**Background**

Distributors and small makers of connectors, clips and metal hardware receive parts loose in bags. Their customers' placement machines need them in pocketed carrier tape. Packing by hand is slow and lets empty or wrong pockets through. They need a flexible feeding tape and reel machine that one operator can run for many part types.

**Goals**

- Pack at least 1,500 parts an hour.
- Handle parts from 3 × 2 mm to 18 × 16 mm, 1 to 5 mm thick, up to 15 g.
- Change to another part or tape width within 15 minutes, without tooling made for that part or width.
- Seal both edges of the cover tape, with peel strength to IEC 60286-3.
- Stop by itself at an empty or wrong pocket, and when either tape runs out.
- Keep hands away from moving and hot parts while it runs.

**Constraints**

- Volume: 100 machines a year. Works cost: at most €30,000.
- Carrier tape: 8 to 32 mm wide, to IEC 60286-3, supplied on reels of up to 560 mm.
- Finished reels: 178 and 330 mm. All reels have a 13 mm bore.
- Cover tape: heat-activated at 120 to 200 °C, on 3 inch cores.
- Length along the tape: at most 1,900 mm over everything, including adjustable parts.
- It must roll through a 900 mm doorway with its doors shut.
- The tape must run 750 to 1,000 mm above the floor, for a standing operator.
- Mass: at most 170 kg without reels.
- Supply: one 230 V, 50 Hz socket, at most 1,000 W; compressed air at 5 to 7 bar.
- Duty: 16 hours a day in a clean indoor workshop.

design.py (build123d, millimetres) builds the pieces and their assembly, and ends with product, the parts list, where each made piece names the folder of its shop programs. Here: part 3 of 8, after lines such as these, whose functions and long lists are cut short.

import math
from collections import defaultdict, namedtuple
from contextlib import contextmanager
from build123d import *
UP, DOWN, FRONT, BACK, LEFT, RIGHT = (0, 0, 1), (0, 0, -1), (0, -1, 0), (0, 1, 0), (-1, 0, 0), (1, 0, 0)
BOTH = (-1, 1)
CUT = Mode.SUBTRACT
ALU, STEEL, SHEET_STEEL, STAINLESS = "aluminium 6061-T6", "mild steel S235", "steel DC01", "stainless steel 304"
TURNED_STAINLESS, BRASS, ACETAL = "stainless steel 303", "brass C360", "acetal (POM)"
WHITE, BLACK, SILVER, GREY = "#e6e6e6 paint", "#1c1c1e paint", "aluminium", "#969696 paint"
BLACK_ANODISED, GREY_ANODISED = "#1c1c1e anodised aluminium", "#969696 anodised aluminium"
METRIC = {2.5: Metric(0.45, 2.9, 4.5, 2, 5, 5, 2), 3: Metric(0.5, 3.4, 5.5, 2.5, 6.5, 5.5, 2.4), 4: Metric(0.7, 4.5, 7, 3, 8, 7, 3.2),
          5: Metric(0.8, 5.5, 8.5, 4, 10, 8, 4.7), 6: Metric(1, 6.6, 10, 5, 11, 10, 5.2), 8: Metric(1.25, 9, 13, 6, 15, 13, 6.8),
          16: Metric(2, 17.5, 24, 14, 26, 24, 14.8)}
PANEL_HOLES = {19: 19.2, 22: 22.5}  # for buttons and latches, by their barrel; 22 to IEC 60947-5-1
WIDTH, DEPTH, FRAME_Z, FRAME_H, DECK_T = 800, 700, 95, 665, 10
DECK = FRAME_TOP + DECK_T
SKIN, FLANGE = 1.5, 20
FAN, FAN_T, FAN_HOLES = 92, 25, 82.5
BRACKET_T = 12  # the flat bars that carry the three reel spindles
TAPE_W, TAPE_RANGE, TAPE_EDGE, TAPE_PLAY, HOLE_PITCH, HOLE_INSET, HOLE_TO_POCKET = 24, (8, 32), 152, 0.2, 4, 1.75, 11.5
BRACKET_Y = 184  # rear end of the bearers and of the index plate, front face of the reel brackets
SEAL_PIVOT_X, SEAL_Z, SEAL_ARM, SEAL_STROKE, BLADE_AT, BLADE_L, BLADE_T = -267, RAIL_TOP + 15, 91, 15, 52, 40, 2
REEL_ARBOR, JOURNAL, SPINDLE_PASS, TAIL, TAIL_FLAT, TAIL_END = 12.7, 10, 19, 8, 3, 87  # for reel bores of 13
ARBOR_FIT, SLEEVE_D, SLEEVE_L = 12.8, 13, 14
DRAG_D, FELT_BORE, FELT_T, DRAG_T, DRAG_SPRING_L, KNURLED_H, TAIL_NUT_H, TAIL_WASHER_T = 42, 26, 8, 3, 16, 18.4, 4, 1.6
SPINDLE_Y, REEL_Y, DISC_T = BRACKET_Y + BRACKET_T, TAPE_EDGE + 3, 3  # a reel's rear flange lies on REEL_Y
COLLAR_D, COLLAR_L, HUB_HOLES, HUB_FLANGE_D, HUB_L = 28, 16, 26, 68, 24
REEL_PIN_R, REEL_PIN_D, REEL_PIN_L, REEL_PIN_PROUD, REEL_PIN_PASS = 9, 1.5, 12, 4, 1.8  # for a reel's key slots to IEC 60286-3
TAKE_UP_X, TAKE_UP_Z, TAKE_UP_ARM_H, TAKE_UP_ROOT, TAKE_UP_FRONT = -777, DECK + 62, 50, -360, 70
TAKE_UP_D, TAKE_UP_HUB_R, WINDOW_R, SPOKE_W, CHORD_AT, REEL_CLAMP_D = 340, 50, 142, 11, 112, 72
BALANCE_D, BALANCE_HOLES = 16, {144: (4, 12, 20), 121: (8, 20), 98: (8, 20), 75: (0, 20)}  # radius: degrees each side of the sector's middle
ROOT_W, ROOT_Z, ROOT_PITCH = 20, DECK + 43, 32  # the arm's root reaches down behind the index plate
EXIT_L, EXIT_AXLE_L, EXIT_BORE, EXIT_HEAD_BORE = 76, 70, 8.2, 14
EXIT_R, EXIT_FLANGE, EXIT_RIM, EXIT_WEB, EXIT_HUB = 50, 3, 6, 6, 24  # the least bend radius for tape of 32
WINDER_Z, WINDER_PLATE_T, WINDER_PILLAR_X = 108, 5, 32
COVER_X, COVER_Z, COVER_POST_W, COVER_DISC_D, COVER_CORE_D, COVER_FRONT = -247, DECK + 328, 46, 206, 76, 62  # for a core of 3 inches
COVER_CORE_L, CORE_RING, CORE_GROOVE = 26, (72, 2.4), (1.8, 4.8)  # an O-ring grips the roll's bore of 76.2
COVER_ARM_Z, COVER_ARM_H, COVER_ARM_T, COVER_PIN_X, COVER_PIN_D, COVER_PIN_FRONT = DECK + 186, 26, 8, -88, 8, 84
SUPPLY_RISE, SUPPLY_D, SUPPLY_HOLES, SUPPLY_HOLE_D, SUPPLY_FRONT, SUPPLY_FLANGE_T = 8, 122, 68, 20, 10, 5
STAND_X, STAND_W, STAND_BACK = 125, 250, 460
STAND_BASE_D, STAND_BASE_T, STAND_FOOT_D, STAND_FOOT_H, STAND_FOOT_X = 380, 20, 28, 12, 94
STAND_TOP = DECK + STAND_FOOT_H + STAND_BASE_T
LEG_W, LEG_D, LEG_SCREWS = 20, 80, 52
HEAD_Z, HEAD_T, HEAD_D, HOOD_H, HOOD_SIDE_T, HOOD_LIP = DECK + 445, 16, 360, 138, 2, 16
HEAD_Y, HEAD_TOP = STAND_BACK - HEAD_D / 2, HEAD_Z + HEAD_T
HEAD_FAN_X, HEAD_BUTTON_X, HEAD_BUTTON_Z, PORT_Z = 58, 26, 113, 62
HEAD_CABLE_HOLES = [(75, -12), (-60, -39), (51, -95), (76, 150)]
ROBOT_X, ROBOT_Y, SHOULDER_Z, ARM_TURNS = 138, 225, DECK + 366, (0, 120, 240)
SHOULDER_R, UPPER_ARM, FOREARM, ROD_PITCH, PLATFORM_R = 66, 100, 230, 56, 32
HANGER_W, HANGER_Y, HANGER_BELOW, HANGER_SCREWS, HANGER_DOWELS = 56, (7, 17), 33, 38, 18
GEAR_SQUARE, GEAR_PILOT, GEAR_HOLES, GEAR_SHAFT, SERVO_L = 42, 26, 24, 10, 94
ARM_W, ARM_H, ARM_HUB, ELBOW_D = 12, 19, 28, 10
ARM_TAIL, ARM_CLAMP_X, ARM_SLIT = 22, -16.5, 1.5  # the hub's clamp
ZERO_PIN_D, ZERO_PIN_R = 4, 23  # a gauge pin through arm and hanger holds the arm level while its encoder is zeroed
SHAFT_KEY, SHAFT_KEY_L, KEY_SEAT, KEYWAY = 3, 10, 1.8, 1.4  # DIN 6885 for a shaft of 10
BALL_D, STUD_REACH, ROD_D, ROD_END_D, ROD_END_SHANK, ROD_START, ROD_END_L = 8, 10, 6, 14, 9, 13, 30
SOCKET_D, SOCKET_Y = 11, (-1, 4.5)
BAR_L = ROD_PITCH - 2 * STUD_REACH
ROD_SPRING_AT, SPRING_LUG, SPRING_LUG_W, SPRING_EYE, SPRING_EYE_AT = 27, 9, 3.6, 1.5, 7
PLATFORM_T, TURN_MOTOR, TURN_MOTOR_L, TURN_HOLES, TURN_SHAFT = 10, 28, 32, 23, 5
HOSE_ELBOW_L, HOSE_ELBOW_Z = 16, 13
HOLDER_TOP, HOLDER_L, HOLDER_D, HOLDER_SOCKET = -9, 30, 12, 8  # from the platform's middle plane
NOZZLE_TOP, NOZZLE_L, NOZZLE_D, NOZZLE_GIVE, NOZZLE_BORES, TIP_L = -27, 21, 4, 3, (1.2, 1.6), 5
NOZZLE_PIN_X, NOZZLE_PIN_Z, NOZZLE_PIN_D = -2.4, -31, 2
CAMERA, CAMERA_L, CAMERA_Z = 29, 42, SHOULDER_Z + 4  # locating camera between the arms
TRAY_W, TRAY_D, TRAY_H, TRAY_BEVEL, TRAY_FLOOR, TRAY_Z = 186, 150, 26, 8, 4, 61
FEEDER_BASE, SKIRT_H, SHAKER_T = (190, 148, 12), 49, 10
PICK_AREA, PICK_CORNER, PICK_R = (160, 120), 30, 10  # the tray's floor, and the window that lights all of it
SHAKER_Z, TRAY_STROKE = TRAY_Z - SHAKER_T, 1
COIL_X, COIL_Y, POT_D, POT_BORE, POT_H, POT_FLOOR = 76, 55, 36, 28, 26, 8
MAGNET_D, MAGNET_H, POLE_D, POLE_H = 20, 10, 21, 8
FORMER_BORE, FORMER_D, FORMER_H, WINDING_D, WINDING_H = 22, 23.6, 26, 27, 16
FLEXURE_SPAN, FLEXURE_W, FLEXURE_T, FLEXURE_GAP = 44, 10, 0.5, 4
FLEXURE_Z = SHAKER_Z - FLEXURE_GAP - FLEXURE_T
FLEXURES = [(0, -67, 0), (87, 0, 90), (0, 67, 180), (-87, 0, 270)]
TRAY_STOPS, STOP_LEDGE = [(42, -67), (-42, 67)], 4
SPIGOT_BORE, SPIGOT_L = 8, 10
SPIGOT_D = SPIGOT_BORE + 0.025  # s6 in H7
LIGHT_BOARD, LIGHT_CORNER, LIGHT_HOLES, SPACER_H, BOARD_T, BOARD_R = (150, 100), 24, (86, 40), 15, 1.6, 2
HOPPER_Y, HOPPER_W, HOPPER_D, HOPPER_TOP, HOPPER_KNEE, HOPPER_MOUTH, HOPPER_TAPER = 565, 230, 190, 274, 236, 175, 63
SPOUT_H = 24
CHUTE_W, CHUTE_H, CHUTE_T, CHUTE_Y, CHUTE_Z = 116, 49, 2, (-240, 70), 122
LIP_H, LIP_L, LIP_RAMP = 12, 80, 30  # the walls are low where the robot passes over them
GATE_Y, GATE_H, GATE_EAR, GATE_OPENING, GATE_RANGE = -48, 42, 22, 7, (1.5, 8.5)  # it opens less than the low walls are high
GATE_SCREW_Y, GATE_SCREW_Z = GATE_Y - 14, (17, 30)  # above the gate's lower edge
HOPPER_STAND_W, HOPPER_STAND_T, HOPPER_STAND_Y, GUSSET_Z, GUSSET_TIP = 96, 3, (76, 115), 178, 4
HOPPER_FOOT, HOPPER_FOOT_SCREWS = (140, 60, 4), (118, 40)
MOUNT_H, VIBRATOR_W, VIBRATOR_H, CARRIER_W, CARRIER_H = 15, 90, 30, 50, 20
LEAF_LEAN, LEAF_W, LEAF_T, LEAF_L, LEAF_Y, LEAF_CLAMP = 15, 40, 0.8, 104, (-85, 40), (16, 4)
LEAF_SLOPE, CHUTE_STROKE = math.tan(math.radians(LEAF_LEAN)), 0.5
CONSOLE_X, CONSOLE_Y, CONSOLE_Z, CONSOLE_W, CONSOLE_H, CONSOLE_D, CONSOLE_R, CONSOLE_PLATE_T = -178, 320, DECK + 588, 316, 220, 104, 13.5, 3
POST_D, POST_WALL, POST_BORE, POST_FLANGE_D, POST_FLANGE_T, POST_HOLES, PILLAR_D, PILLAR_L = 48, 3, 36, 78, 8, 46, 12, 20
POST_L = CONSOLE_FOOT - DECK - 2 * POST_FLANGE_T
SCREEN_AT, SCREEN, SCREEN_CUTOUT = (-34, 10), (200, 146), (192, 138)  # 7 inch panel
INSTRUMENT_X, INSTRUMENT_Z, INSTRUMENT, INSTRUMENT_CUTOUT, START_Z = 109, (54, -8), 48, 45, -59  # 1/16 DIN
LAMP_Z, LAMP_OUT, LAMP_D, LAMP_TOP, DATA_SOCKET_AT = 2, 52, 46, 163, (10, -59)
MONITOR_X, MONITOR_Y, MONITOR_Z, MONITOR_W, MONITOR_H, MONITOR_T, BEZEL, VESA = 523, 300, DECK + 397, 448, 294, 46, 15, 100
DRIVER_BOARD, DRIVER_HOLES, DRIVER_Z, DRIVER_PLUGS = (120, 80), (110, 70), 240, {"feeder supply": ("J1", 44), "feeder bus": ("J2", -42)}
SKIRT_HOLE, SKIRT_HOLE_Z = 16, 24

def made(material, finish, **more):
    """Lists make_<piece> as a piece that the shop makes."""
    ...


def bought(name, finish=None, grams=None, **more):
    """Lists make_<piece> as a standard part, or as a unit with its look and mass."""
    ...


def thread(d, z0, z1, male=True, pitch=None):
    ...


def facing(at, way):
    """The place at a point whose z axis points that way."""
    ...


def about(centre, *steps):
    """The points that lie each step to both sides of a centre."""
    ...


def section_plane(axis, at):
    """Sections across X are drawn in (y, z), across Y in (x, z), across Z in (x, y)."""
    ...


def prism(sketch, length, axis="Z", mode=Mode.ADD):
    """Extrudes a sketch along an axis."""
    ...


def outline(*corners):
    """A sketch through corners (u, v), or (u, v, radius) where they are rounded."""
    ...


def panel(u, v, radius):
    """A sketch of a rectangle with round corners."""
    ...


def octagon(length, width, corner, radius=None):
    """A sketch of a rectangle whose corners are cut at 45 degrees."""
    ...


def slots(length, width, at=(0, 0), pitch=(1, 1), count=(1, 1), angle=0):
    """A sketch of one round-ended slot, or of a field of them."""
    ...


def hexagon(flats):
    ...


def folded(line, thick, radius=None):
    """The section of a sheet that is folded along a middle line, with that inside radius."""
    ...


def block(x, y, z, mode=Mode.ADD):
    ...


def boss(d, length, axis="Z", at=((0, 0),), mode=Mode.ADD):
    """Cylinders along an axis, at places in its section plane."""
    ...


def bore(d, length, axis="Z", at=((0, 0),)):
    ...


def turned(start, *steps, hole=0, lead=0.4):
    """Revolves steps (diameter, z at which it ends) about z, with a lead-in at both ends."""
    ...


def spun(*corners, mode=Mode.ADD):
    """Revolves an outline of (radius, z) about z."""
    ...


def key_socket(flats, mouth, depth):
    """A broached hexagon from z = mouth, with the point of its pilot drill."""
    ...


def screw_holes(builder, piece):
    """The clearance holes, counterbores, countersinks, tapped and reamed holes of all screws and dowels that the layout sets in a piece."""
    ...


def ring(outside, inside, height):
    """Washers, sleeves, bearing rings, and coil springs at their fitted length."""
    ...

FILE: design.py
@bought("knurled thumb screw M5 x 16", "stainless steel", 8, threads=[thread(5, 0, 16)])
def make_thumb_screw():
    with BuildPart() as p:
        turned(0, (5, 16), (8, 21), (13, 27))
    return p.part


# ---------------------------------------------------------------- Take-up

@made(ALU, SILVER)
def make_take_up_arm():
    with BuildPart() as p:
        half, root, foot = TAKE_UP_ARM_H / 2, TAKE_UP_ROOT - TAKE_UP_X, DECK + 1 - TAKE_UP_Z
        prism(outline((-42, -half, 16), (root - ROOT_W, -half, 6), (root - ROOT_W, foot), (root, foot), (root, half), (-42, half, 16)), (-BRACKET_T, 0), "Y")
        bore(SPINDLE_PASS, (-BRACKET_T, 0), "Y")
        screw_holes(p, "Take up arm")
    return p.part


def take_up_disc_blank():
    with BuildSketch() as window:
        Circle(WINDOW_R)
        Circle(TAKE_UP_HUB_R, mode=CUT)
        with Locations((SPOKE_W, 0)):
            Polygon((0, 0), (TAKE_UP_D, -TAKE_UP_D / math.sqrt(3)), (TAKE_UP_D, TAKE_UP_D / math.sqrt(3)), align=None, mode=Mode.INTERSECT)
    with BuildSketch() as short_window:
        add(window.sketch)
        Rectangle(2 * CHORD_AT, TAKE_UP_D, mode=Mode.INTERSECT)
        fillet(short_window.vertices().group_by(Axis.X)[-1], 3)
    with BuildSketch() as full_window:
        add(window.sketch)
        fillet([v for v in full_window.vertices() if abs(v.Y) > TAKE_UP_HUB_R], 8)
    with BuildPart() as p:
        with BuildSketch():
            Circle(TAKE_UP_D / 2)
            with PolarLocations(0, 3):
                add(full_window.sketch, mode=CUT)
            with PolarLocations(0, 2, 180, 240):
                add(short_window.sketch, mode=CUT)
            with Locations(*[Rot(0, 0, turn) * Pos(radius, 0) for radius, turns in BALANCE_HOLES.items() for turn in {60 + side * t for t in turns for side in BOTH}]):
                Circle(BALANCE_D / 2, mode=CUT)
            Circle(REEL_ARBOR / 2 + 0.15, mode=CUT)
        extrude(amount=DISC_T)
        screw_holes(p, "Take up disc")
    return p.part


@made("aluminium 5052-H32", "#262626 anodised aluminium")
def make_take_up_disc():
    blank = take_up_disc_blank()
    with BuildPart() as p:
        add(blank)
        bore(REEL_PIN_PASS, (0, DISC_T), at=[(REEL_PIN_R, 0)])
    return p.part


@made(ALU, BLACK_ANODISED)
def make_disc_hub():
    with BuildPart() as p:
        turned(0, (COLLAR_D, COLLAR_L), (HUB_FLANGE_D, HUB_L), hole=ARBOR_FIT)
        bore(REEL_PIN_D, (HUB_L + DISC_T + REEL_PIN_PROUD - REEL_PIN_L, HUB_L), at=[(REEL_PIN_R, 0)])
        screw_holes(p, "Disc hub")
    return p.part


def reel_flange(d, thick, piece):
    with BuildPart() as p:
        turned(0, (d, thick), (COLLAR_D, thick + COLLAR_L), hole=ARBOR_FIT, lead=0.8)
        screw_holes(p, piece)
    return p.part


@made(ALU, BLACK_ANODISED)
def make_reel_clamp():
    return reel_flange(REEL_CLAMP_D, 5, "Reel clamp")


@made(ALU, SILVER)
def make_clutch_disc():
    with BuildPart() as p:
        turned(0, (DRAG_D, 4), (18, 16), hole=8)
        screw_holes(p, "Clutch disc")
    return p.part


@made(ALU, SILVER)
def make_winder_pillar():
    with BuildPart() as p:
        turned(0, (14, WINDER_Z))
        screw_holes(p, "Winder pillar")
    return p.part


@made(ALU, SILVER)
def make_winder_plate():
    with BuildPart() as p:
        prism(panel(2 * WINDER_PILLAR_X + 16, 42, 12), (0, WINDER_PLATE_T))
        Hole(11.1)
        screw_holes(p, "Winder plate")
    return p.part


WINDER = "DC gear motor 42, 24 V 10 W, 60 rpm, 1 N m"


@bought(WINDER, "#202022 paint", 480)
def make_winder_motor():
    with BuildPart() as p:
        turned(-2, (22, 0), (42, 40), (38, 92))
        bore(8.1, (-2, 12))
        screw_holes(p, "Winder motor")
    return p.part


@bought(WINDER, "steel", 12)
def make_winder_motor_shaft():
    with BuildPart() as p:
        turned(-22, (7.98, 12))
        block(8, (3, 5), (-22, -5), CUT)
    return p.part


@made(ACETAL, "white plastic")
def make_exit_guide():
    """A free roller: it turns with the sealed tape, which passes under it on its way to the reel."""
    with BuildPart() as p:
        groove, flange, inside = 2 * EXIT_R, 2 * (EXIT_R + EXIT_FLANGE), EXIT_R - EXIT_RIM
        turned(0.2, (flange, BRACKET_Y - TAPE_EDGE - 2), (groove, BRACKET_Y - TAPE_EDGE + TAPE_RANGE[1] + 2), (flange, EXIT_L), hole=EXIT_BORE, lead=1.5)
        spun((EXIT_HUB / 2, EXIT_WEB), (inside, EXIT_WEB), (inside, EXIT_L), (EXIT_HUB / 2, EXIT_L), mode=CUT)
        bore(EXIT_HEAD_BORE, (EXIT_AXLE_L - 0.2, EXIT_L))
    return p.part


@bought(f"shoulder screw ISO 7379 8 x {EXIT_AXLE_L}, M6", "stainless steel", 34, threads=[thread(6, -11, -2)])
def make_exit_axle():
    with BuildPart() as p:
        turned(-11, (6, -2), (4.6, 0), (7.97, EXIT_AXLE_L), (13, EXIT_AXLE_L + 5.5))
        key_socket(4, EXIT_AXLE_L + 5.5, -3.3)
    return p.part


# ---------------------------------------------------------------- Cover tape and carrier supply

@made(ALU, SILVER)
def make_cover_post():
    with BuildPart() as p:
        half, foot, rocker = COVER_POST_W / 2, DECK - COVER_Z, SEAL_Z - COVER_Z
        prism(outline((-half, foot), (half, foot), (half, 25, 10), (-half, 25, 10)), (-BRACKET_T, 0), "Y")
        prism(panel((half - 5, COVER_POST_W + half), (rocker - 13, rocker + 20), 12), (-BRACKET_T, 0), "Y", CUT)  # clears the rear rocker's boss
        bore(SPINDLE_PASS, (-BRACKET_T, 0), "Y")
        screw_holes(p, "Cover post")
    return p.part


@made(ALU, SILVER)
def make_cover_arm():
    with BuildPart() as p:
        prism(panel((-COVER_POST_W / 2, COVER_PIN_X - COVER_X + 10), COVER_ARM_H, 4), (0, COVER_ARM_T), "Y")
        screw_holes(p, "Cover arm")
    return p.part


@made(TURNED_STAINLESS, "stainless steel")
def make_cover_pin():
    with BuildPart() as p:
        turned(0, (COVER_PIN_D, SPINDLE_Y - COVER_PIN_FRONT))
        screw_holes(p, "Cover pin")
    return p.part


@made(TURNED_STAINLESS, "stainless steel")
def make_cover_pin_collar():
    with BuildPart() as p:
        turned(0, (14, 7), hole=COVER_PIN_D + 0.1)
        screw_holes(p, "Cover pin collar")
    return p.part


@bought("knurled thumb screw M3 x 10", "stainless steel", 3, threads=[thread(3, 0, 10)])
def make_collar_screw():
    with BuildPart() as p:
        turned(0, (3, 10), (6, 16), (10, 20))
    return p.part


def cover_disc(piece):
    with BuildPart() as p:
        turned(0, (COVER_DISC_D, DISC_T), hole=REEL_ARBOR + 0.3, lead=0)
        screw_holes(p, piece)
    return p.part


@made("acrylic", "#b2b2ae plastic")
def make_cover_back_disc():
    return cover_disc("Cover back disc")


@made("acrylic", "clear")
def make_cover_front_disc():
    return cover_disc("Cover front disc")


@made(ACETAL, "black plastic")
def make_cover_core():
    with BuildPart() as p:
        turned(0, (COVER_CORE_D, CORE_GROOVE[0]), (CORE_RING[0], CORE_GROOVE[1]), (COVER_CORE_D, COVER_CORE_L), hole=ARBOR_FIT, lead=0.6)
        bore(COVER_CORE_D - 10, (COVER_CORE_L - 2.5, COVER_CORE_L))
        screw_holes(p, "Cover core")
    return p.part


@bought(f"ORING {CORE_RING[0]}x{CORE_RING[1]}", material="silicone")
def make_core_ring():
    """The roll's bore squeezes it by an eighth: it holds a roll of any width against the back disc, and takes the brake's torque to it."""
    with BuildPart() as p:
        Torus(sum(CORE_RING) / 2, CORE_RING[1] / 2)
    return p.part


@made(ALU, BLACK_ANODISED)
def make_cover_clamp():
    return reel_flange(COVER_CORE_D, 8, "Cover clamp")


def clamp_lever(d, stud, length):
    """Its stud points down from z = 0 and its handle toward +x."""
    with BuildPart() as p:
        top, rise = 4.6 * d, 0.36 * length
        turned(-stud, (d, 0), (2 * d, 1.5 * d), (2.6 * d, top))
        prism(outline((0, top - 1.9 * d), (length, top + rise - 1.9 * d, 0.4 * d), (length, top + rise - 0.6 * d, 0.4 * d), (0, top - 0.5)), 1.6 * d, "Y")
    return p.part


@bought("adjustable clamp lever 42, M5 x 20", "black plastic", 28, threads=[thread(5, -20, 0)])
def make_cover_lever():
    return clamp_lever(5, 20, 42)


@made(ALU, BLACK_ANODISED)
def make_supply_flange():
    blank = reel_flange(SUPPLY_D, SUPPLY_FLANGE_T, "Supply flange")
    with BuildPart() as p:
        add(blank)
        with PolarLocations(SUPPLY_HOLES / 2, 6):
            Hole(SUPPLY_HOLE_D / 2)
        bore(REEL_PIN_D, (0, REEL_PIN_L - REEL_PIN_PROUD), at=[(REEL_PIN_R, 0)])
    return p.part


# ---------------------------------------------------------------- Robot stand and head

@made(ALU, SILVER)
def make_stand_foot():
    with BuildPart() as p:
        turned(0, (STAND_FOOT_D, STAND_FOOT_H), hole=METRIC[8].clear, lead=1.5)
    return p.part


@made(ALU, BLACK_ANODISED)
def make_stand_base():
    with BuildPart() as p:
        prism(panel(STAND_W, STAND_BASE_D, 2), (-STAND_BASE_T, 0))
        screw_holes(p, "Stand base")
    return p.part


def stand_leg(piece):
    with BuildPart() as p:
        block(LEG_W, LEG_D, (0, HEAD_Z - STAND_TOP))
        screw_holes(p, piece)
    return p.part


@made(ALU, BLACK_ANODISED)
def make_left_upright():
    return stand_leg("Left upright")


@made(ALU, BLACK_ANODISED)
def make_right_upright():
    return stand_leg("Right upright")


@made(ALU, BLACK_ANODISED)
def make_head_plate():
    with BuildPart() as p:
        prism(panel(STAND_W, HEAD_D, 2), (0, HEAD_T))
        bore(22, (0, HEAD_T), at=[(ROBOT_X - STAND_X, ROBOT_Y - HEAD_Y), *HEAD_CABLE_HOLES])
        screw_holes(p, "Head plate")
    return p.part


@made(SHEET_STEEL, WHITE)
def make_hood():
    with BuildPart() as p:
        end, top = (HEAD_D - SKIN) / 2, HOOD_H - SKIN / 2
        prism(folded([(-end, 0), (-end, top), (end, top), (end, 0)], SKIN), STAND_W, "X")
        bore(FAN - 6, (HOOD_H - SKIN, HOOD_H), at=about((0, 0), (HEAD_FAN_X, 0)))
        bore(PANEL_HOLES[19], (-HEAD_D / 2, SKIN - HEAD_D / 2), "Y", about((0, HEAD_BUTTON_Z), (HEAD_BUTTON_X, 0)))
        screw_holes(p, "Hood")
    return p.part


def hood_side(piece, port):
    with BuildPart() as p:
        mid, top = HOOD_SIDE_T / 2, HOOD_H - SKIN - HOOD_SIDE_T / 2
        prism(folded([(2 * HOOD_LIP, mid), (mid, mid), (mid, top), (HOOD_LIP, top)], HOOD_SIDE_T), HEAD_D - 4 * SKIN, "Y")
        prism(panel((10, 30), FAN + 8, 2), (top - mid, top + mid), mode=CUT)
        prism(slots(50, 5, (0, 45), (200, 10), (2, 6)), (0, HOOD_SIDE_T), "X", CUT)
        if port:
            prism(panel(40, (PORT_Z - 11, PORT_Z + 11), 3), (0, HOOD_SIDE_T), "X", CUT)
        screw_holes(p, piece)
    return p.part


@made(SHEET_STEEL, WHITE)
def make_left_hood_side():
    return hood_side("Left hood side", True)


@made(SHEET_STEEL, WHITE)
def make_right_hood_side():
    return hood_side("Right hood side", False)


@made(SHEET_STEEL, WHITE)
def make_port_cover():
    """Shuts the opening through which the servo drives are tuned."""
    with BuildPart() as p:
        prism(panel(66, 36, 3), (0, SKIN))
        screw_holes(p, "Port cover")
    return p.part


def push_button(d, bezel):
    with BuildPart() as p:
        spun((0, -32), (d / 2 - 2, -32), (d / 2 - 2, -14), (d / 2, -14), (d / 2, 0), (bezel / 2, 0), (bezel / 2, 1.5), (bezel / 2 - 1.5, 3),
             (d / 2 - 1, 3), (d / 2 - 1, 2), (d / 2 - 2, 2), (d / 2 - 2, 4, 1), (0, 4))
    return p.part


@bought("push button 19, green, 1 NO, 24 V", "#58a880 plastic", 18, threads=[thread(19, -14, 0, pitch=1)])
def make_robot_on_button():
    return push_button(19, 22)


def mushroom_button(d, head, depth):
    with BuildPart() as p:
        spun((0, -depth), (d / 2 - 2, -depth), (d / 2 - 2, -14), (d / 2, -14), (d / 2, 0), (d / 2 + 2, 0), (d / 2 + 2, 5), (d / 2 - 2, 5), (d / 2 - 2, 10),
             (head / 2, 10), (head / 2, 20, head / 5), (0, 20))
    return p.part


@bought("emergency stop 19, latching mushroom 24, twist to release, 2 NC, 24 V", "#c8485a plastic", 24, threads=[thread(19, -14, 0, pitch=1)])
def make_robot_stop_button():
    return mushroom_button(19, 24, 32)


@bought("servo drive 48 V 100 W for absolute encoders, with two-channel safe torque off, brake output and 24 V logic supply", "#303236 plastic", 260)
def make_servo_drive():
    with BuildPart() as p:
        block(28, 118, (0, 3))
        block(28, 96, (3, 78))
        with Locations((12, 0, 42)), GridLocations(1, 9, 1, 9):
            Box(4, 4, 72, mode=CUT)
        for y in ((-44, -8), (0, 18), (24, 44)):
            block((-9, 1), y, (78, 86))
        screw_holes(p, "Servo drive")
    return p.part


# ---------------------------------------------------------------- Delta robot

@made(ALU, BLACK_ANODISED)
def make_motor_hanger():
    with BuildPart() as p:
        half, top, thick = HANGER_W / 2, HEAD_Z - SHOULDER_Z, HANGER_Y[1] - HANGER_Y[0]
        prism(outline((-half, top), (-half, -HANGER_BELOW, 12), (half, -HANGER_BELOW, 12), (half, top)), (-thick, 0), "Y")
        bore(GEAR_SHAFT + 6, (-thick, 0), "Y")
        bore(GEAR_PILOT, (-2.5, 0), "Y")
        bore(ZERO_PIN_D, (-thick, 0), "Y", [(ZERO_PIN_R, 0)])
        screw_holes(p, "Motor hanger")
    return p.part


SERVO = "servo motor 48 V 50 W with batteryless multi-turn absolute encoder, brake and planetary gearbox 15:1, frame 42"


@bought(SERVO, "#202022 paint", 720)
def make_arm_motor():
    with BuildPart() as p:
        boss(GEAR_PILOT - 0.02, (-2, 0), "Y")
        boss(GEAR_SQUARE, (0, 22), "Y")
        prism(panel(GEAR_SQUARE, GEAR_SQUARE, 3), (22, 34), "Y")
        prism(panel(GEAR_SQUARE - 1, GEAR_SQUARE - 1, 7), (34, SERVO_L - 16), "Y")
        prism(panel(GEAR_SQUARE, GEAR_SQUARE, 5), (SERVO_L - 16, SERVO_L), "Y")
        block(18, (SERVO_L - 40, SERVO_L - 18), (0, GEAR_SQUARE / 2 + 7))
        bore(GEAR_SHAFT + 0.1, (-2, 12), "Y")
        screw_holes(p, "Arm motor")
    return p.part


@bought(SERVO, "steel", 25)
def make_arm_motor_shaft():
    with BuildPart() as p:
        boss(GEAR_SHAFT - 0.02, (-24, 12), "Y")
        prism(slots(SHAFT_KEY_L, SHAFT_KEY - 0.02, (0, -HANGER_Y[1]), angle=90), (GEAR_SHAFT / 2 - KEY_SEAT, GEAR_SHAFT), mode=CUT)  # P9
    return p.part


@bought(f"parallel key DIN 6885 A {SHAFT_KEY} x {SHAFT_KEY} x {SHAFT_KEY_L}", "steel", 0.7)
def make_shaft_key():
    with BuildPart() as p:
        prism(slots(SHAFT_KEY_L, SHAFT_KEY, angle=90), (0, SHAFT_KEY))
    return p.part


@made("aluminium 7075-T6", BLACK_ANODISED)
def make_upper_arm():
    """The key carries the torque, and the slit hub takes up the play."""
    with BuildPart() as p:
        prism(slots(UPPER_ARM + ARM_H, ARM_H, (UPPER_ARM / 2, 0)), ARM_W, "Y")
        boss(ARM_HUB, ARM_W, "Y")
        fillet(p.edges().filter_by(Axis.Y).filter_by_position(Axis.X, 5, ARM_HUB / 2 - 1), 6)
        prism(panel((-ARM_TAIL, 0), ARM_H, 1), ARM_W, "Y")
        fillet(p.edges().filter_by(Axis.Y).filter_by_position(Axis.X, 1 - ARM_HUB / 2, -5), 6)
        for side in BOTH:
            prism(slots(UPPER_ARM - 42, ARM_H - 7, (UPPER_ARM / 2 + 8, 0)), (side * 2, side * ARM_W / 2), "Y", CUT)
        bore(GEAR_SHAFT, ARM_W, "Y")
        block(SHAFT_KEY, ARM_W, (0, GEAR_SHAFT / 2 + KEYWAY), CUT)
        bore(ELBOW_D, ARM_W, "Y", [(UPPER_ARM, 0)])
        bore(ZERO_PIN_D, ARM_W, "Y", [(ZERO_PIN_R, 0)])
        block((-ARM_TAIL, 0), ARM_W, ARM_SLIT, CUT)
        bore(METRIC[4].clear, (0, ARM_H), at=[(ARM_CLAMP_X, 0)])
        screw_holes(p, "Upper arm")
    return p.part


@made("aluminium 7075-T6", BLACK_ANODISED, threads=[thread(4, side * BAR_L / 2, side * (BAR_L / 2 - 9), False) for side in BOTH])
def make_elbow_bar():
    with BuildPart() as p:
        turned(-BAR_L / 2, (ELBOW_D - 0.4, -ARM_W / 2), (ELBOW_D + 0.03, ARM_W / 2), (ELBOW_D + 2, ARM_W / 2 + 2), (ELBOW_D - 0.4, BAR_L / 2), hole=3.3)
        for side in BOTH:
            bore(4, (side * BAR_L / 2, side * (BAR_L / 2 - 9)))
    return p.part

def ball_stud(ball):
    with BuildPart() as p:
        collar = (-STUD_REACH, 2 - STUD_REACH)
        turned(-STUD_REACH - 7, (4, -STUD_REACH - 1.5), (3, collar[0]), (7, collar[1]), (3.6, 0))
        Sphere(ball / 2)
        fillet(p.edges().filter_by(GeomType.CIRCLE).filter_by(lambda edge: abs(edge.radius - 1.8) < 0.01), 1)
        block(ball, ball, (BALL_D / 2 - 0.2, ball), CUT)
        for side in BOTH:
            block(7, (side * 3, side * 4), collar, CUT)
    return p.part


@made("stainless steel 440C", "chrome", threads=[thread(4, -STUD_REACH - 7, -STUD_REACH - 1.5)])
def make_ball_stud():
    return ball_stud(BALL_D)


@made(ACETAL, "black plastic")
def make_ball_socket():
    """Its lip snaps over the ball; the forearm springs take up the play."""
    with BuildPart() as p:
        turned(SOCKET_Y[0], (SOCKET_D + 0.06, SOCKET_Y[1]), hole=5, lead=0.2)
        Sphere(BALL_D / 2 + 0.02, mode=CUT)
    return p.part


@made("aluminium 7075-T6", BLACK_ANODISED)
def make_rod_end():
    """Its spring pulls toward -y; the rod leaves along z."""
    with BuildPart() as p:
        half = ROD_END_SHANK / 2
        boss(ROD_END_D, SOCKET_Y, "Y")
        block(ROD_END_SHANK, SOCKET_Y, (0, ROD_END_L))
        block(ROD_END_SHANK, ROD_END_SHANK, (ROD_START - 2, ROD_END_L))
        block(2, (-SPRING_LUG, -half), (ROD_SPRING_AT - SPRING_LUG_W / 2, ROD_SPRING_AT + SPRING_LUG_W / 2))
        bore(SPRING_EYE, 2, "X", [(-SPRING_EYE_AT, ROD_SPRING_AT)])
        bore(SOCKET_D, SOCKET_Y, "Y")
        bore(ROD_D + 0.1, (ROD_START, ROD_END_L))
    return p.part


@made(ALU, BLACK_ANODISED)
def make_forearm_rod():
    return ring(ROD_D, ROD_D - 2, FOREARM - 2 * ROD_START)


@made(STAINLESS, "blackened steel")
def make_forearm_spring():
    """Wire 0.9, hooked in the rod ends' eyes; 33.5 free, 14 N as fitted."""
    return ring(6, 4.2, ROD_PITCH - 2 * SPRING_EYE_AT)


PLATFORM_STUDS = [Rot(0, 0, turn) * facing((PLATFORM_R, side * BAR_L / 2, 0), (0, side, 0)) for turn in ARM_TURNS for side in BOTH]


@made("aluminium 7075-T6", BLACK_ANODISED)
def make_platform():
    with BuildPart() as p:
        reach = PLATFORM_R + 5
        with BuildSketch() as s:
            with PolarLocations(reach / 2, 3):
                Rectangle(reach, BAR_L)
            fillet([v for v in s.vertices() if Vector(v).length < PLATFORM_R], 6)
        extrude(amount=PLATFORM_T / 2, both=True)
        bore(HOLDER_D + 2, PLATFORM_T)
        bore(22, (PLATFORM_T / 2 - 2.5, PLATFORM_T / 2))  # NEMA 11 pilot
        screw_holes(p, "Platform")
    return p.part


TURN_STEPPER = "hollow-shaft stepper motor NEMA 11, 0.06 N m, 24 V 0.7 A"


@bought(TURN_STEPPER, "#202022 paint", 100, threads=[thread(5, TURN_MOTOR_L, TURN_MOTOR_L - 5, False)])
def make_turn_motor():
    with BuildPart() as p:
        block(TURN_MOTOR, TURN_MOTOR, (0, TURN_MOTOR_L))
        chamfer(p.edges().filter_by(Axis.Z), 2)
        boss(21.98, (-2, 0))
        bore(TURN_SHAFT + 0.05, (-2, TURN_MOTOR_L - 6))
        bore(5, (TURN_MOTOR_L - 6, TURN_MOTOR_L))
        screw_holes(p, "Turn motor")
    return p.part


@bought(TURN_STEPPER, "steel", 5)
def make_turn_motor_shaft():
    with BuildPart() as p:
        end = HOLDER_TOP - HOLDER_SOCKET - PLATFORM_T / 2
        turned(end, (TURN_SHAFT - 0.02, TURN_MOTOR_L - 6.1), hole=2.5, lead=0.2)
        block((TURN_SHAFT / 2 - 0.5, TURN_SHAFT), TURN_SHAFT, (end + 2, end + 6.5), CUT)
    return p.part


@bought("push-in elbow M5 for hose 4", "#d8dce4 plastic", 5, threads=[thread(5, -4, 0)])
def make_hose_elbow():
    with BuildPart() as p:
        turned(-4, (5, 0), (8, 18))
        prism(hexagon(8.2), (0, 4))
        boss(9, (0, HOSE_ELBOW_L), "X", [(0, HOSE_ELBOW_Z)])
        bore(2.5, (-4, HOSE_ELBOW_Z))
        bore(2.4, (0, HOSE_ELBOW_L), "X", [(0, HOSE_ELBOW_Z)])
    return p.part


@made(BRASS, "brass")
def make_nozzle_holder():
    with BuildPart() as p:
        spun((NOZZLE_D / 2, -HOLDER_L), (HOLDER_D / 2 - 2, -HOLDER_L), (HOLDER_D / 2, 4 - HOLDER_L), (HOLDER_D / 2, -0.5), (HOLDER_D / 2 - 0.5, 0),
             (TURN_SHAFT / 2, 0), (TURN_SHAFT / 2, -HOLDER_SOCKET), (NOZZLE_D / 2, -HOLDER_SOCKET))
        bore(NOZZLE_PIN_D, HOLDER_D, "Y", [(NOZZLE_PIN_X, NOZZLE_PIN_Z - HOLDER_TOP)])
        screw_holes(p, "Nozzle holder")
    return p.part


@made(TURNED_STAINLESS, "blackened steel")
def make_nozzle():
    """The pin lies across its flat, which keeps it from turning and ends its stroke."""
    with BuildPart() as p:
        pin = NOZZLE_PIN_Z - NOZZLE_TOP
        turned(-NOZZLE_L, (2.5, TIP_L - 2 - NOZZLE_L), (NOZZLE_D - 0.03, 0), hole=NOZZLE_BORES[0], lead=0.2)
        bore(NOZZLE_BORES[1], (7 - NOZZLE_L, 0))
        block((-NOZZLE_D, 0.65 - NOZZLE_D / 2), NOZZLE_D, (pin - 1 - NOZZLE_GIVE, pin + 1), CUT)
    return p.part


@bought("slotted spring pin ISO 8752 2 x 10", "blackened steel", 0.2, material="spring steel")
def make_nozzle_pin():
    with BuildPart() as p:
        turned(0, (NOZZLE_PIN_D + 0.02, 10), hole=1.2, lead=0.2)
        block((-2, 0), 0.2, (0, 10), CUT)
    return p.part


@made(STAINLESS, "stainless steel")
def make_nozzle_spring():
    """Wire 0.3; 16.5 free: its 1.4 N keep the nozzle out against the vacuum's 1 N."""
    return ring(3.6, 3, HOLDER_TOP - HOLDER_SOCKET - NOZZLE_TOP)


@bought("suction tip 3.5, conductive silicone", "black rubber", 0.1, material="silicone")
def make_suction_tip():
    with BuildPart() as p:
        spun((1.3, 0), (1.75, 0), (1.5, 1.2), (2.2, 2), (2.5, TIP_L), (1.24, TIP_L), (1.24, 2), (0.6, 2), (0.6, 1))
    return p.part


@made(ALU, BLACK_ANODISED)
def make_camera_hanger():
    with BuildPart() as p:
        prism(outline((-20, 0, 4), (70, 0, 4), (70, HEAD_Z - CAMERA_Z), (-20, HEAD_Z - CAMERA_Z)), (-10, 0), "Y")
        screw_holes(p, "Camera hanger")
    return p.part


@bought("area camera 5 MP GigE, C-mount, 24 V 3 W", "#202022 paint", 90, threads=[thread(25.4, -8, -3, False, 0.794)])
def make_locating_camera():
    with BuildPart() as p:
        prism(panel(CAMERA, CAMERA, 2), (0, CAMERA_L))
        boss(28, (-8, 0))
        bore(25.4, (-8, -3))
        block(16, 15, (CAMERA_L - 1, CAMERA_L), CUT)
        screw_holes(p, "Locating camera")
    return p.part


@bought("lens 8 mm, C-mount, with locking screws", "black plastic", 60, threads=[thread(25.4, 0, 4, pitch=0.794)])
def make_locating_lens():
    with BuildPart() as p:
        turned(-28, (30, -19), (28, -16), (30, -6), (28, 0), (25.4, 4))
        bore(24, (-28, -26))
    return p.part


# ---------------------------------------------------------------- Flexible feeder

def feeder_base_blank():
    with BuildPart() as p:
        prism(panel(*FEEDER_BASE[:2], 3), (0, FEEDER_BASE[2]))
    return p.part


@made(STEEL, "blackened steel")
def make_feeder_base():
    blank = feeder_base_blank()
    with BuildPart() as p:
        add(blank)
        screw_holes(p, "Feeder base")
    return p.part


@bought(f"open grommet for a hole of {SKIRT_HOLE}", "black rubber", 1, material="rubber")
def make_skirt_grommet():
    with BuildPart() as p:
        turned(-SKIN - 1, (SKIRT_HOLE + 2, -SKIN), (SKIRT_HOLE, 0), (SKIRT_HOLE + 2, 1), hole=SKIRT_HOLE - 2, lead=0.2)
    return p.part


@made(SHEET_STEEL, BLACK)
def make_feeder_skirt():
    with BuildPart() as p:
        x, y = (FEEDER_BASE[0] + SKIN) / 2, (FEEDER_BASE[1] + SKIN) / 2
        prism(folded([(0.2, -y), (x, -y), (x, y), (0.2, y)], SKIN), (0.5, SKIRT_H))
        bore(SKIRT_HOLE, (x - SKIN, x + SKIN), "X", [(0, SKIRT_HOLE_Z)])
        screw_holes(p, "Feeder skirt")
    return p.part


@made("free-cutting steel 11SMnPb30", "zinc steel")
def make_magnet_pot():
    """Its spigot centres the air gap under the coil."""
    with BuildPart() as p:
        turned(-SPIGOT_L, (SPIGOT_D, 0), (POT_D, POT_H))
        bore(POT_BORE, (POT_FLOOR, POT_H))
    return p.part


@bought(f"MAGNET {MAGNET_D}x{MAGNET_H}")
def make_coil_magnet():
    with BuildPart() as p:
        boss(MAGNET_D, (0, MAGNET_H))
    return p.part


@made("free-cutting steel 11SMnPb30", "zinc steel")
def make_pole_piece():
    with BuildPart() as p:
        turned(0, (POLE_D, POLE_H))
    return p.part


@made("PEEK", "#b8a888 plastic")
def make_coil_former():
    with BuildPart() as p:
        turned(0, (FORMER_D, 1 + WINDING_H), (WINDING_D, FORMER_H), lead=0.2)
        bore(FORMER_BORE, (0, FORMER_H - 8))
        screw_holes(p, "Coil former")
    return p.part


@made("copper winding", "copper")
def make_voice_coil():
    """200 turns of 0.3 self-bonding wire, 4 ohms; 5 N an ampere."""
    return ring(WINDING_D, FORMER_D, WINDING_H)


@made(TURNED_STAINLESS, "stainless steel")
def make_flexure_post():
    with BuildPart() as p:
        turned(-SPIGOT_L, (SPIGOT_D, 0), (FLEXURE_W, FLEXURE_Z - FEEDER_BASE[2]))
        screw_holes(p, "Flexure post")
    return p.part


@made(TURNED_STAINLESS, "stainless steel")
def make_tray_stop():
    """Its shoulder and the head of its screw end the tray's stroke."""
    with BuildPart() as p:
        frame = SHAKER_Z - FEEDER_BASE[2]
        turned(-SPIGOT_L, (SPIGOT_D, 0), (12, frame - TRAY_STROKE), (7, frame + STOP_LEDGE + TRAY_STROKE), lead=0.2)
        screw_holes(p, "Tray stop")
    return p.part


@made("stainless spring steel 301", "stainless steel", flexible=True)
def make_tray_flexure():
    with BuildPart() as p:
        prism(slots(FLEXURE_SPAN + FLEXURE_W, FLEXURE_W), (0, FLEXURE_T))
        screw_holes(p, "Tray flexure")
    return p.part


@made(ALU, BLACK_ANODISED)
def make_shaker_frame():
    with BuildPart() as p:
        prism(panel(TRAY_W, TRAY_D, 5), (0, SHAKER_T))
        prism(octagon(*PICK_AREA, PICK_CORNER, PICK_R), (0, SHAKER_T), mode=CUT)
        boss(FLEXURE_W, (-FLEXURE_GAP, 0), at=[Pos(x, y) * Rot(0, 0, turn) * Pos(FLEXURE_SPAN / 2, 0) for x, y, turn in FLEXURES])
        bore(7, (0, SHAKER_T), at=[Pos(x, y) * Rot(0, 0, turn) * Pos(-FLEXURE_SPAN / 2, 0) for x, y, turn in FLEXURES])
        bore(7.8, (0, SHAKER_T), at=TRAY_STOPS)
        bore(11, (STOP_LEDGE, SHAKER_T), at=TRAY_STOPS)
        screw_holes(p, "Shaker frame")
    return p.part


@made(ACETAL, "#f6f5ec plastic")
def make_tray():
    with BuildPart() as p:
        prism(panel(TRAY_W, TRAY_D, 5), (0, TRAY_H))
        prism(octagon(*PICK_AREA, PICK_CORNER, PICK_R), (TRAY_FLOOR, TRAY_H), mode=CUT)
        chamfer(p.faces().sort_by(Axis.Z)[-1].inner_wires()[0].edges(), TRAY_BEVEL)
        screw_holes(p, "Tray")
    return p.part


@made("FR4", "white plastic")
def make_backlight_board():
    with BuildPart() as p:
        prism(octagon(*LIGHT_BOARD, LIGHT_CORNER), (0, BOARD_T))
        screw_holes(p, "Backlight board")
    return p.part


@made("FR4", "green plastic")
def make_driver_board():
    with BuildPart() as p:
        prism(panel(*DRIVER_BOARD, BOARD_R), (0, BOARD_T))
        screw_holes(p, "Driver board")
    return p.part


@bought("hexagon spacer M3 x 15, male-female", "brass", 3, threads=[thread(3, -5, 0)])
def make_board_spacer():
    with BuildPart() as p:
        prism(hexagon(5.5), (0, SPACER_H))
        boss(3, (-5, 0))
        screw_holes(p, "Board spacer")
    return p.part


# ---------------------------------------------------------------- Hopper

def hopper_wall(width):
    """Its inner face stands on y = 0 above the knee and slopes in toward +y below it."""
    with BuildPart() as p:
        fall = HOPPER_KNEE - HOPPER_MOUTH
        slope = Plane((0, 0, 0), RIGHT, (0, fall, HOPPER_TAPER))
        length, knee = math.hypot(fall, HOPPER_TAPER), -SKIN / 2 * math.tan(math.atan2(HOPPER_TAPER, fall) / 2)
        half, throat = width / 2 - 0.1, HOPPER_TAPER - SKIN / 2
        prism(folded([(-SKIN / 2, HOPPER_TOP - HOPPER_KNEE), (-SKIN / 2, knee), (throat, knee - fall), (throat, -fall - SPOUT_H)], SKIN), 2 * half, "X")
        for side in BOTH:
            wide, relief, narrow = side * half, side * (half - 1), side * (half - HOPPER_TAPER)
            hip = outline((wide, 0), (wide, length), (narrow, length), (narrow, length - 2), (relief, 1), (relief, 0))
            extrude(slope * hip, 2 * SKIN, both=True, mode=CUT)
            block((wide, relief), 4 * SKIN, 2 * SKIN, CUT)
            block((wide, narrow), (throat - 2 * SKIN, throat + SKIN), (-fall - SPOUT_H, 1 - fall), CUT)
    return p.part


@made(STAINLESS, "#6c6c6c paint")
def make_hopper_front():
    return hopper_wall(HOPPER_W)


@made(STAINLESS, "#6c6c6c paint")
def make_hopper_back():
    return hopper_wall(HOPPER_W)


@made(STAINLESS, "#6c6c6c paint")
def make_hopper_side():
    return hopper_wall(HOPPER_D)


@made(STAINLESS, "#6c6c6c paint")
def make_hopper_stand():
    """A channel whose flanges reach over the chute as gussets, and carry the hopper's back from its throat to its rim."""
    with BuildPart() as p:
        (front, back), side, foot, top = HOPPER_STAND_Y, (HOPPER_STAND_W - HOPPER_STAND_T) / 2, HOPPER_FOOT[2], HOPPER_TOP - 6
        web, wall, lean = back - HOPPER_STAND_T / 2, HOPPER_D / 2 + SKIN, math.atan2(HOPPER_TAPER, HOPPER_KNEE - HOPPER_MOUTH)
        knee = HOPPER_KNEE - SKIN * math.tan(lean / 2)
        tip = wall - (knee - GUSSET_Z - GUSSET_TIP) * math.tan(lean)
        prism(folded([(-side, tip), (-side, web), (side, web), (side, tip)], HOPPER_STAND_T), (foot, top))
        prism(outline((0, foot), (front, foot), (front, GUSSET_Z, 6), (0, GUSSET_Z)), HOPPER_STAND_W, "X", CUT)
        prism(outline((tip, GUSSET_Z + GUSSET_TIP), (wall, knee, 2 * SKIN), (wall, top), (tip, top)), HOPPER_STAND_W, "X", CUT)
    return p.part


@made(STAINLESS, "#6c6c6c paint")
def make_hopper_foot():
    with BuildPart() as p:
        prism(panel(*HOPPER_FOOT[:2], 5), (0, HOPPER_FOOT[2]))
        screw_holes(p, "Hopper foot")
    return p.part


@made(STAINLESS, "stainless steel")
def make_chute():
    with BuildPart() as p:
        side, mid, (front, back) = (CHUTE_W - CHUTE_T) / 2, CHUTE_T / 2, CHUTE_Y
        prism(folded([(-side, CHUTE_H), (-side, mid), (side, mid), (side, CHUTE_H)], CHUTE_T), (front, back - CHUTE_T), "Y")
        prism(outline((front, LIP_H), (front + LIP_L, LIP_H, 10), (front + LIP_L + LIP_RAMP, CHUTE_H), (front, CHUTE_H)), CHUTE_W, "X", CUT)
        low, high = (CHUTE_T + opening + z for opening, z in zip(GATE_RANGE, GATE_SCREW_Z))
        prism(slots(high - low + METRIC[4].clear, METRIC[4].clear, (GATE_SCREW_Y, (low + high) / 2), angle=90), CHUTE_W, "X", CUT)
        screw_holes(p, "Chute")
    return p.part


@made(STAINLESS, "stainless steel")
def make_chute_gate():
    """It stands from wall to wall in front of the spout and shakes with the chute; set in the walls' slots, it lets one layer of parts pass."""
    with BuildPart() as p:
        side, web, ear = (CHUTE_W - SKIN) / 2 - CHUTE_T, GATE_Y - SKIN / 2, GATE_Y - GATE_EAR
        prism(folded([(-side, ear), (-side, web), (side, web), (side, ear)], SKIN), (0, GATE_H))
        screw_holes(p, "Chute gate")
    return p.part


@made(STAINLESS, "stainless steel")
def make_chute_back():
    """Seam welded on the chute's end, so that the smallest part finds no gap."""
    with BuildPart() as p:
        half = CHUTE_W / 2
        prism(outline((-half, 0, 2 * CHUTE_T), (half, 0, 2 * CHUTE_T), (half, CHUTE_H), (-half, CHUTE_H)), (-CHUTE_T, 0), "Y")
    return p.part


def leaf_seat(width, height, piece):
    """A bar whose ends lean as the leaf springs do; its origin is the lower front edge."""
    with BuildPart() as p:
        length, lean = LEAF_Y[1] - LEAF_Y[0], height * LEAF_SLOPE
        prism(outline((0, 0), (length, 0), (length + lean, height), (lean, height)), width, "X")
        screw_holes(p, piece)
    return p.part


@made(STEEL, "blackened steel")
def make_vibrator_base():
    return leaf_seat(VIBRATOR_W, VIBRATOR_H, "Vibrator base")


@made(ALU, SILVER)
def make_chute_carrier():
    return leaf_seat(CARRIER_W, CARRIER_H, "Chute carrier")


@made("spring steel", "blackened steel", flexible=True)
def make_chute_leaf():
    with BuildPart() as p:
        prism(panel(LEAF_W, LEAF_L, 2), LEAF_T, "Y")
        bore(METRIC[5].clear, LEAF_T, "Y", about((0, 0), (LEAF_W / 4, 0), (0, (LEAF_L - LEAF_CLAMP[0]) / 2)))
    return p.part


@made(STAINLESS, "stainless steel")
def make_leaf_clamp():
    with BuildPart() as p:
        prism(panel(LEAF_W, LEAF_CLAMP[0], 2), LEAF_CLAMP[1], "Y")
        bore(METRIC[5].clear, LEAF_CLAMP[1], "Y", about((0, 0), (LEAF_W / 4, 0)))
    return p.part


@bought("rubber mount 20 x 15, M5 male-female", "black rubber", 14, threads=[thread(5, -8, 0)])
def make_vibrator_mount():
    with BuildPart() as p:
        turned(-8, (5, 0), (20, MOUNT_H))
        screw_holes(p, "Vibrator mount")
    return p.part


VIBRATOR = "vibrator solenoid 24 V 15 W with armature"


@bought(VIBRATOR, "#303236 plastic", 420)
def make_chute_magnet():
    with BuildPart() as p:
        block(72, (0, 36), (0, 4))
        block(48, (0, 36), (4, 48))
        prism(panel(36, (12, 56), 6), (4, 26), "Y")
        screw_holes(p, "Chute magnet")
    return p.part


@bought(VIBRATOR, "steel", 190)
def make_chute_armature():
    with BuildPart() as p:
        block(44, (-10, 0), (-44, 0))
        screw_holes(p, "Chute armature")
    return p.part


# ---------------------------------------------------------------- Operator console

@made(STEEL, "#c4c4c0 paint")
def make_console_post():
    return ring(POST_D, POST_D - 2 * POST_WALL, POST_L)


@made(STEEL, "#c4c4c0 paint")
def make_post_flange():
    with BuildPart() as p:
        turned(0, (POST_FLANGE_D, POST_FLANGE_T), hole=POST_BORE, lead=0)
        screw_holes(p, "Post flange")
    return p.part


@bought(f"push-in cable bush for a hole of {POST_BORE}", "black rubber", 4, material="rubber")
def make_post_bush():
    with BuildPart() as p:
        turned(-DECK_T - POST_FLANGE_T - 1, (POST_BORE + 0.2, 0), (POST_BORE + 5, 2), hole=POST_BORE - 4)
    return p.part


@made(SHEET_STEEL, GREY)
def make_console_wall():
    with BuildPart() as p:
        prism(panel(CONSOLE_W, CONSOLE_H, CONSOLE_R), CONSOLE_D, "Y")
        prism(panel(CONSOLE_W - 2 * SKIN, CONSOLE_H - 2 * SKIN, CONSOLE_R - SKIN), CONSOLE_D, "Y", CUT)
        bore(POST_BORE, (-CONSOLE_H, 0))
        bore(12, (-CONSOLE_W, 0), "X", [(0, LAMP_Z)])
        bore(PANEL_HOLES[22], (-CONSOLE_W, 0), "X", [DATA_SOCKET_AT])
        screw_holes(p, "Console wall")
    return p.part


@made(STEEL, GREY)
def make_console_pillar():
    with BuildPart() as p:
        turned(-PILLAR_L, (PILLAR_D, 0))
        screw_holes(p, "Console pillar")
    return p.part


@made("aluminium 5052-H32", GREY_ANODISED)
def make_console_front():
    with BuildPart() as p:
        thick = (-CONSOLE_PLATE_T, 0)
        prism(panel(CONSOLE_W, CONSOLE_H, CONSOLE_R), thick, "Y")
        prism(Pos(SCREEN_AT) * panel(*SCREEN_CUTOUT, 0.5), thick, "Y", CUT)
        for z in INSTRUMENT_Z:
            prism(Pos(INSTRUMENT_X, z) * panel(INSTRUMENT_CUTOUT, INSTRUMENT_CUTOUT, 0.5), thick, "Y", CUT)
        bore(PANEL_HOLES[22], thick, "Y", [(INSTRUMENT_X, START_Z)])
        screw_holes(p, "Console front")
    return p.part


@made("aluminium 5052-H32", GREY_ANODISED)
def make_console_back():
    with BuildPart() as p:
        prism(panel(CONSOLE_W, CONSOLE_H, CONSOLE_R), (0, CONSOLE_PLATE_T), "Y")
        prism(slots(50, 5, (0, 55), (60, 10), (3, 5)), (0, CONSOLE_PLATE_T), "Y", CUT)
        screw_holes(p, "Console back")
    return p.part


def panel_case(bezel, cutout, proud, depth):
    """Bezel and case of a panel instrument, with the clips that catch behind the panel."""
    prism(panel(*bezel, 2), (0, proud))
    prism(panel(cutout[0] - 0.2, cutout[1] - 0.2, 1), (-depth, 0))
    for side in BOTH:
        edge = side * (cutout[0] / 2 - 0.1)
        prism(outline((edge, -CONSOLE_PLATE_T), (edge + side * 0.7, -CONSOLE_PLATE_T), (edge, -CONSOLE_PLATE_T - 8)), 14, "Y")


TOUCH_PANEL = "touch panel 7 inch, 24 V 10 W, two RS-485 ports"


@bought(TOUCH_PANEL, "#101012 plastic", 520)
def make_touch_panel():
    with BuildPart() as p:
        panel_case(SCREEN, SCREEN_CUTOUT, 6, 28)
        block(SCREEN[0], 94, (5.5, 6), CUT)
        block(152, 86, (2, 6), CUT)
    return p.part


@bought(TOUCH_PANEL, "#5a30c8 plastic", 60, material="glass")
def make_touch_glass():
    with BuildPart() as p:
        block(152, 86, (2, 5.2))
    return p.part


CONTROLLER = "temperature controller 48 x 48, type K, 230 V, relay driver, alarm cut-out and RS-485"


@bought(CONTROLLER, "#18181a plastic", 130)
def make_temperature_controller():
    with BuildPart() as p:
        panel_case((INSTRUMENT, INSTRUMENT), (INSTRUMENT_CUTOUT, INSTRUMENT_CUTOUT), 5, 72)
        for rows in ((8, 19), (-4, 5)):
            block(34, rows, (4.4, 5), CUT)
        block(42, (-20, -10), (4, 5), CUT)
    return p.part


@bought(CONTROLLER, "#e8dcd0 plastic", 3)
def make_controller_keys():
    with BuildPart() as p:
        block(42, (-20, -10), (4, 5))
        prism(slots(8.5, 7, (0, -15), (10, 1), (4, 1)), (5, 6))
    return p.part


@bought("push button 22, green, 1 NO, 24 V", "#087850 plastic", 35, threads=[thread(22, -14, 0, pitch=1)])
def make_start_button():
    return push_button(22, 28)


@bought("panel socket USB 22 with cap", "black plastic", 25, threads=[thread(22, -14, 0, pitch=1)])
def make_data_socket():
    with BuildPart() as p:
        turned(-20, (18, -14), (22, 0), (29, 6), (26, 8), (28, 15), lead=1.5)
    return p.part


SIGNAL_LAMP = "signal lamp, three colours with buzzer, 24 V 3 W, on a folding foot"


@bought(SIGNAL_LAMP, "#f0f0f0 plastic", 170)
def make_lamp_foot():
    """Its flange lies on x = 0; the lamp stands on the knuckle."""
    with BuildPart() as p:
        knuckle = [(-LAMP_OUT, 0)]
        boss(68, (-10, 0), "X")
        boss(22, (-LAMP_OUT, -10), "X")
        boss(42, 26, "Y", knuckle)
        boss(9, 30, "Y", knuckle)
        boss(22, (0, 38), at=knuckle)
        boss(LAMP_D, (38, 82), at=knuckle)
        fillet(p.edges().filter_by(GeomType.CIRCLE).filter_by(lambda e: abs(e.radius - LAMP_D / 2) < 0.01).sort_by(Axis.Z)[0], 5)
        with Locations((-LAMP_OUT, 0, 61)), PolarLocations(LAMP_D / 2, 8):
            Box(8, 10, 7, mode=CUT)
        screw_holes(p, "Lamp foot")
    return p.part


@bought(SIGNAL_LAMP, "#dcdce0 plastic", 50)
def make_lamp_lens():
    with BuildPart() as p:
        spun((0, 82), (LAMP_D / 2, 82), (LAMP_D / 2, LAMP_TOP, 4), (0, LAMP_TOP))
        with Locations((0, 0, 120)), PolarLocations(LAMP_D / 2, 12):
            Box(1.2, 2, 72, mode=CUT)
    return p.part


@bought("emergency stop 22, latching mushroom 40, short body, 2 NC", "#c81e1e plastic", 60, threads=[thread(22, -14, 0, pitch=1)])
def make_emergency_stop():
    return mushroom_button(22, 40, 28)


# ---------------------------------------------------------------- Monitor

MONITOR = "monitor 19 inch, 230 V 20 W, VESA 100"


@bought(MONITOR, "#262628 plastic", 1900)
def make_monitor():
    with BuildPart() as p:
        prism(panel(MONITOR_W, MONITOR_H, 4), (0, 20), "Y")
        with BuildSketch(section_plane("Y", 20)):
            RectangleRounded(MONITOR_W - 40, MONITOR_H - 40, 20)
        with BuildSketch(section_plane("Y", MONITOR_T)):
            RectangleRounded(MONITOR_W - 130, MONITOR_H - 90, 20)
        loft()
        block(MONITOR_W - 2 * BEZEL, (0, 4), MONITOR_H - 2 * BEZEL, CUT)
        screw_holes(p, "Monitor")
    return p.part


@bought(MONITOR, "#a482dc plastic", 600, material="glass")
def make_monitor_screen():
    with BuildPart() as p:
        block(MONITOR_W - 2 * BEZEL - 2.4, (2, 4), MONITOR_H - 2 * BEZEL - 2.4)
    return p.part
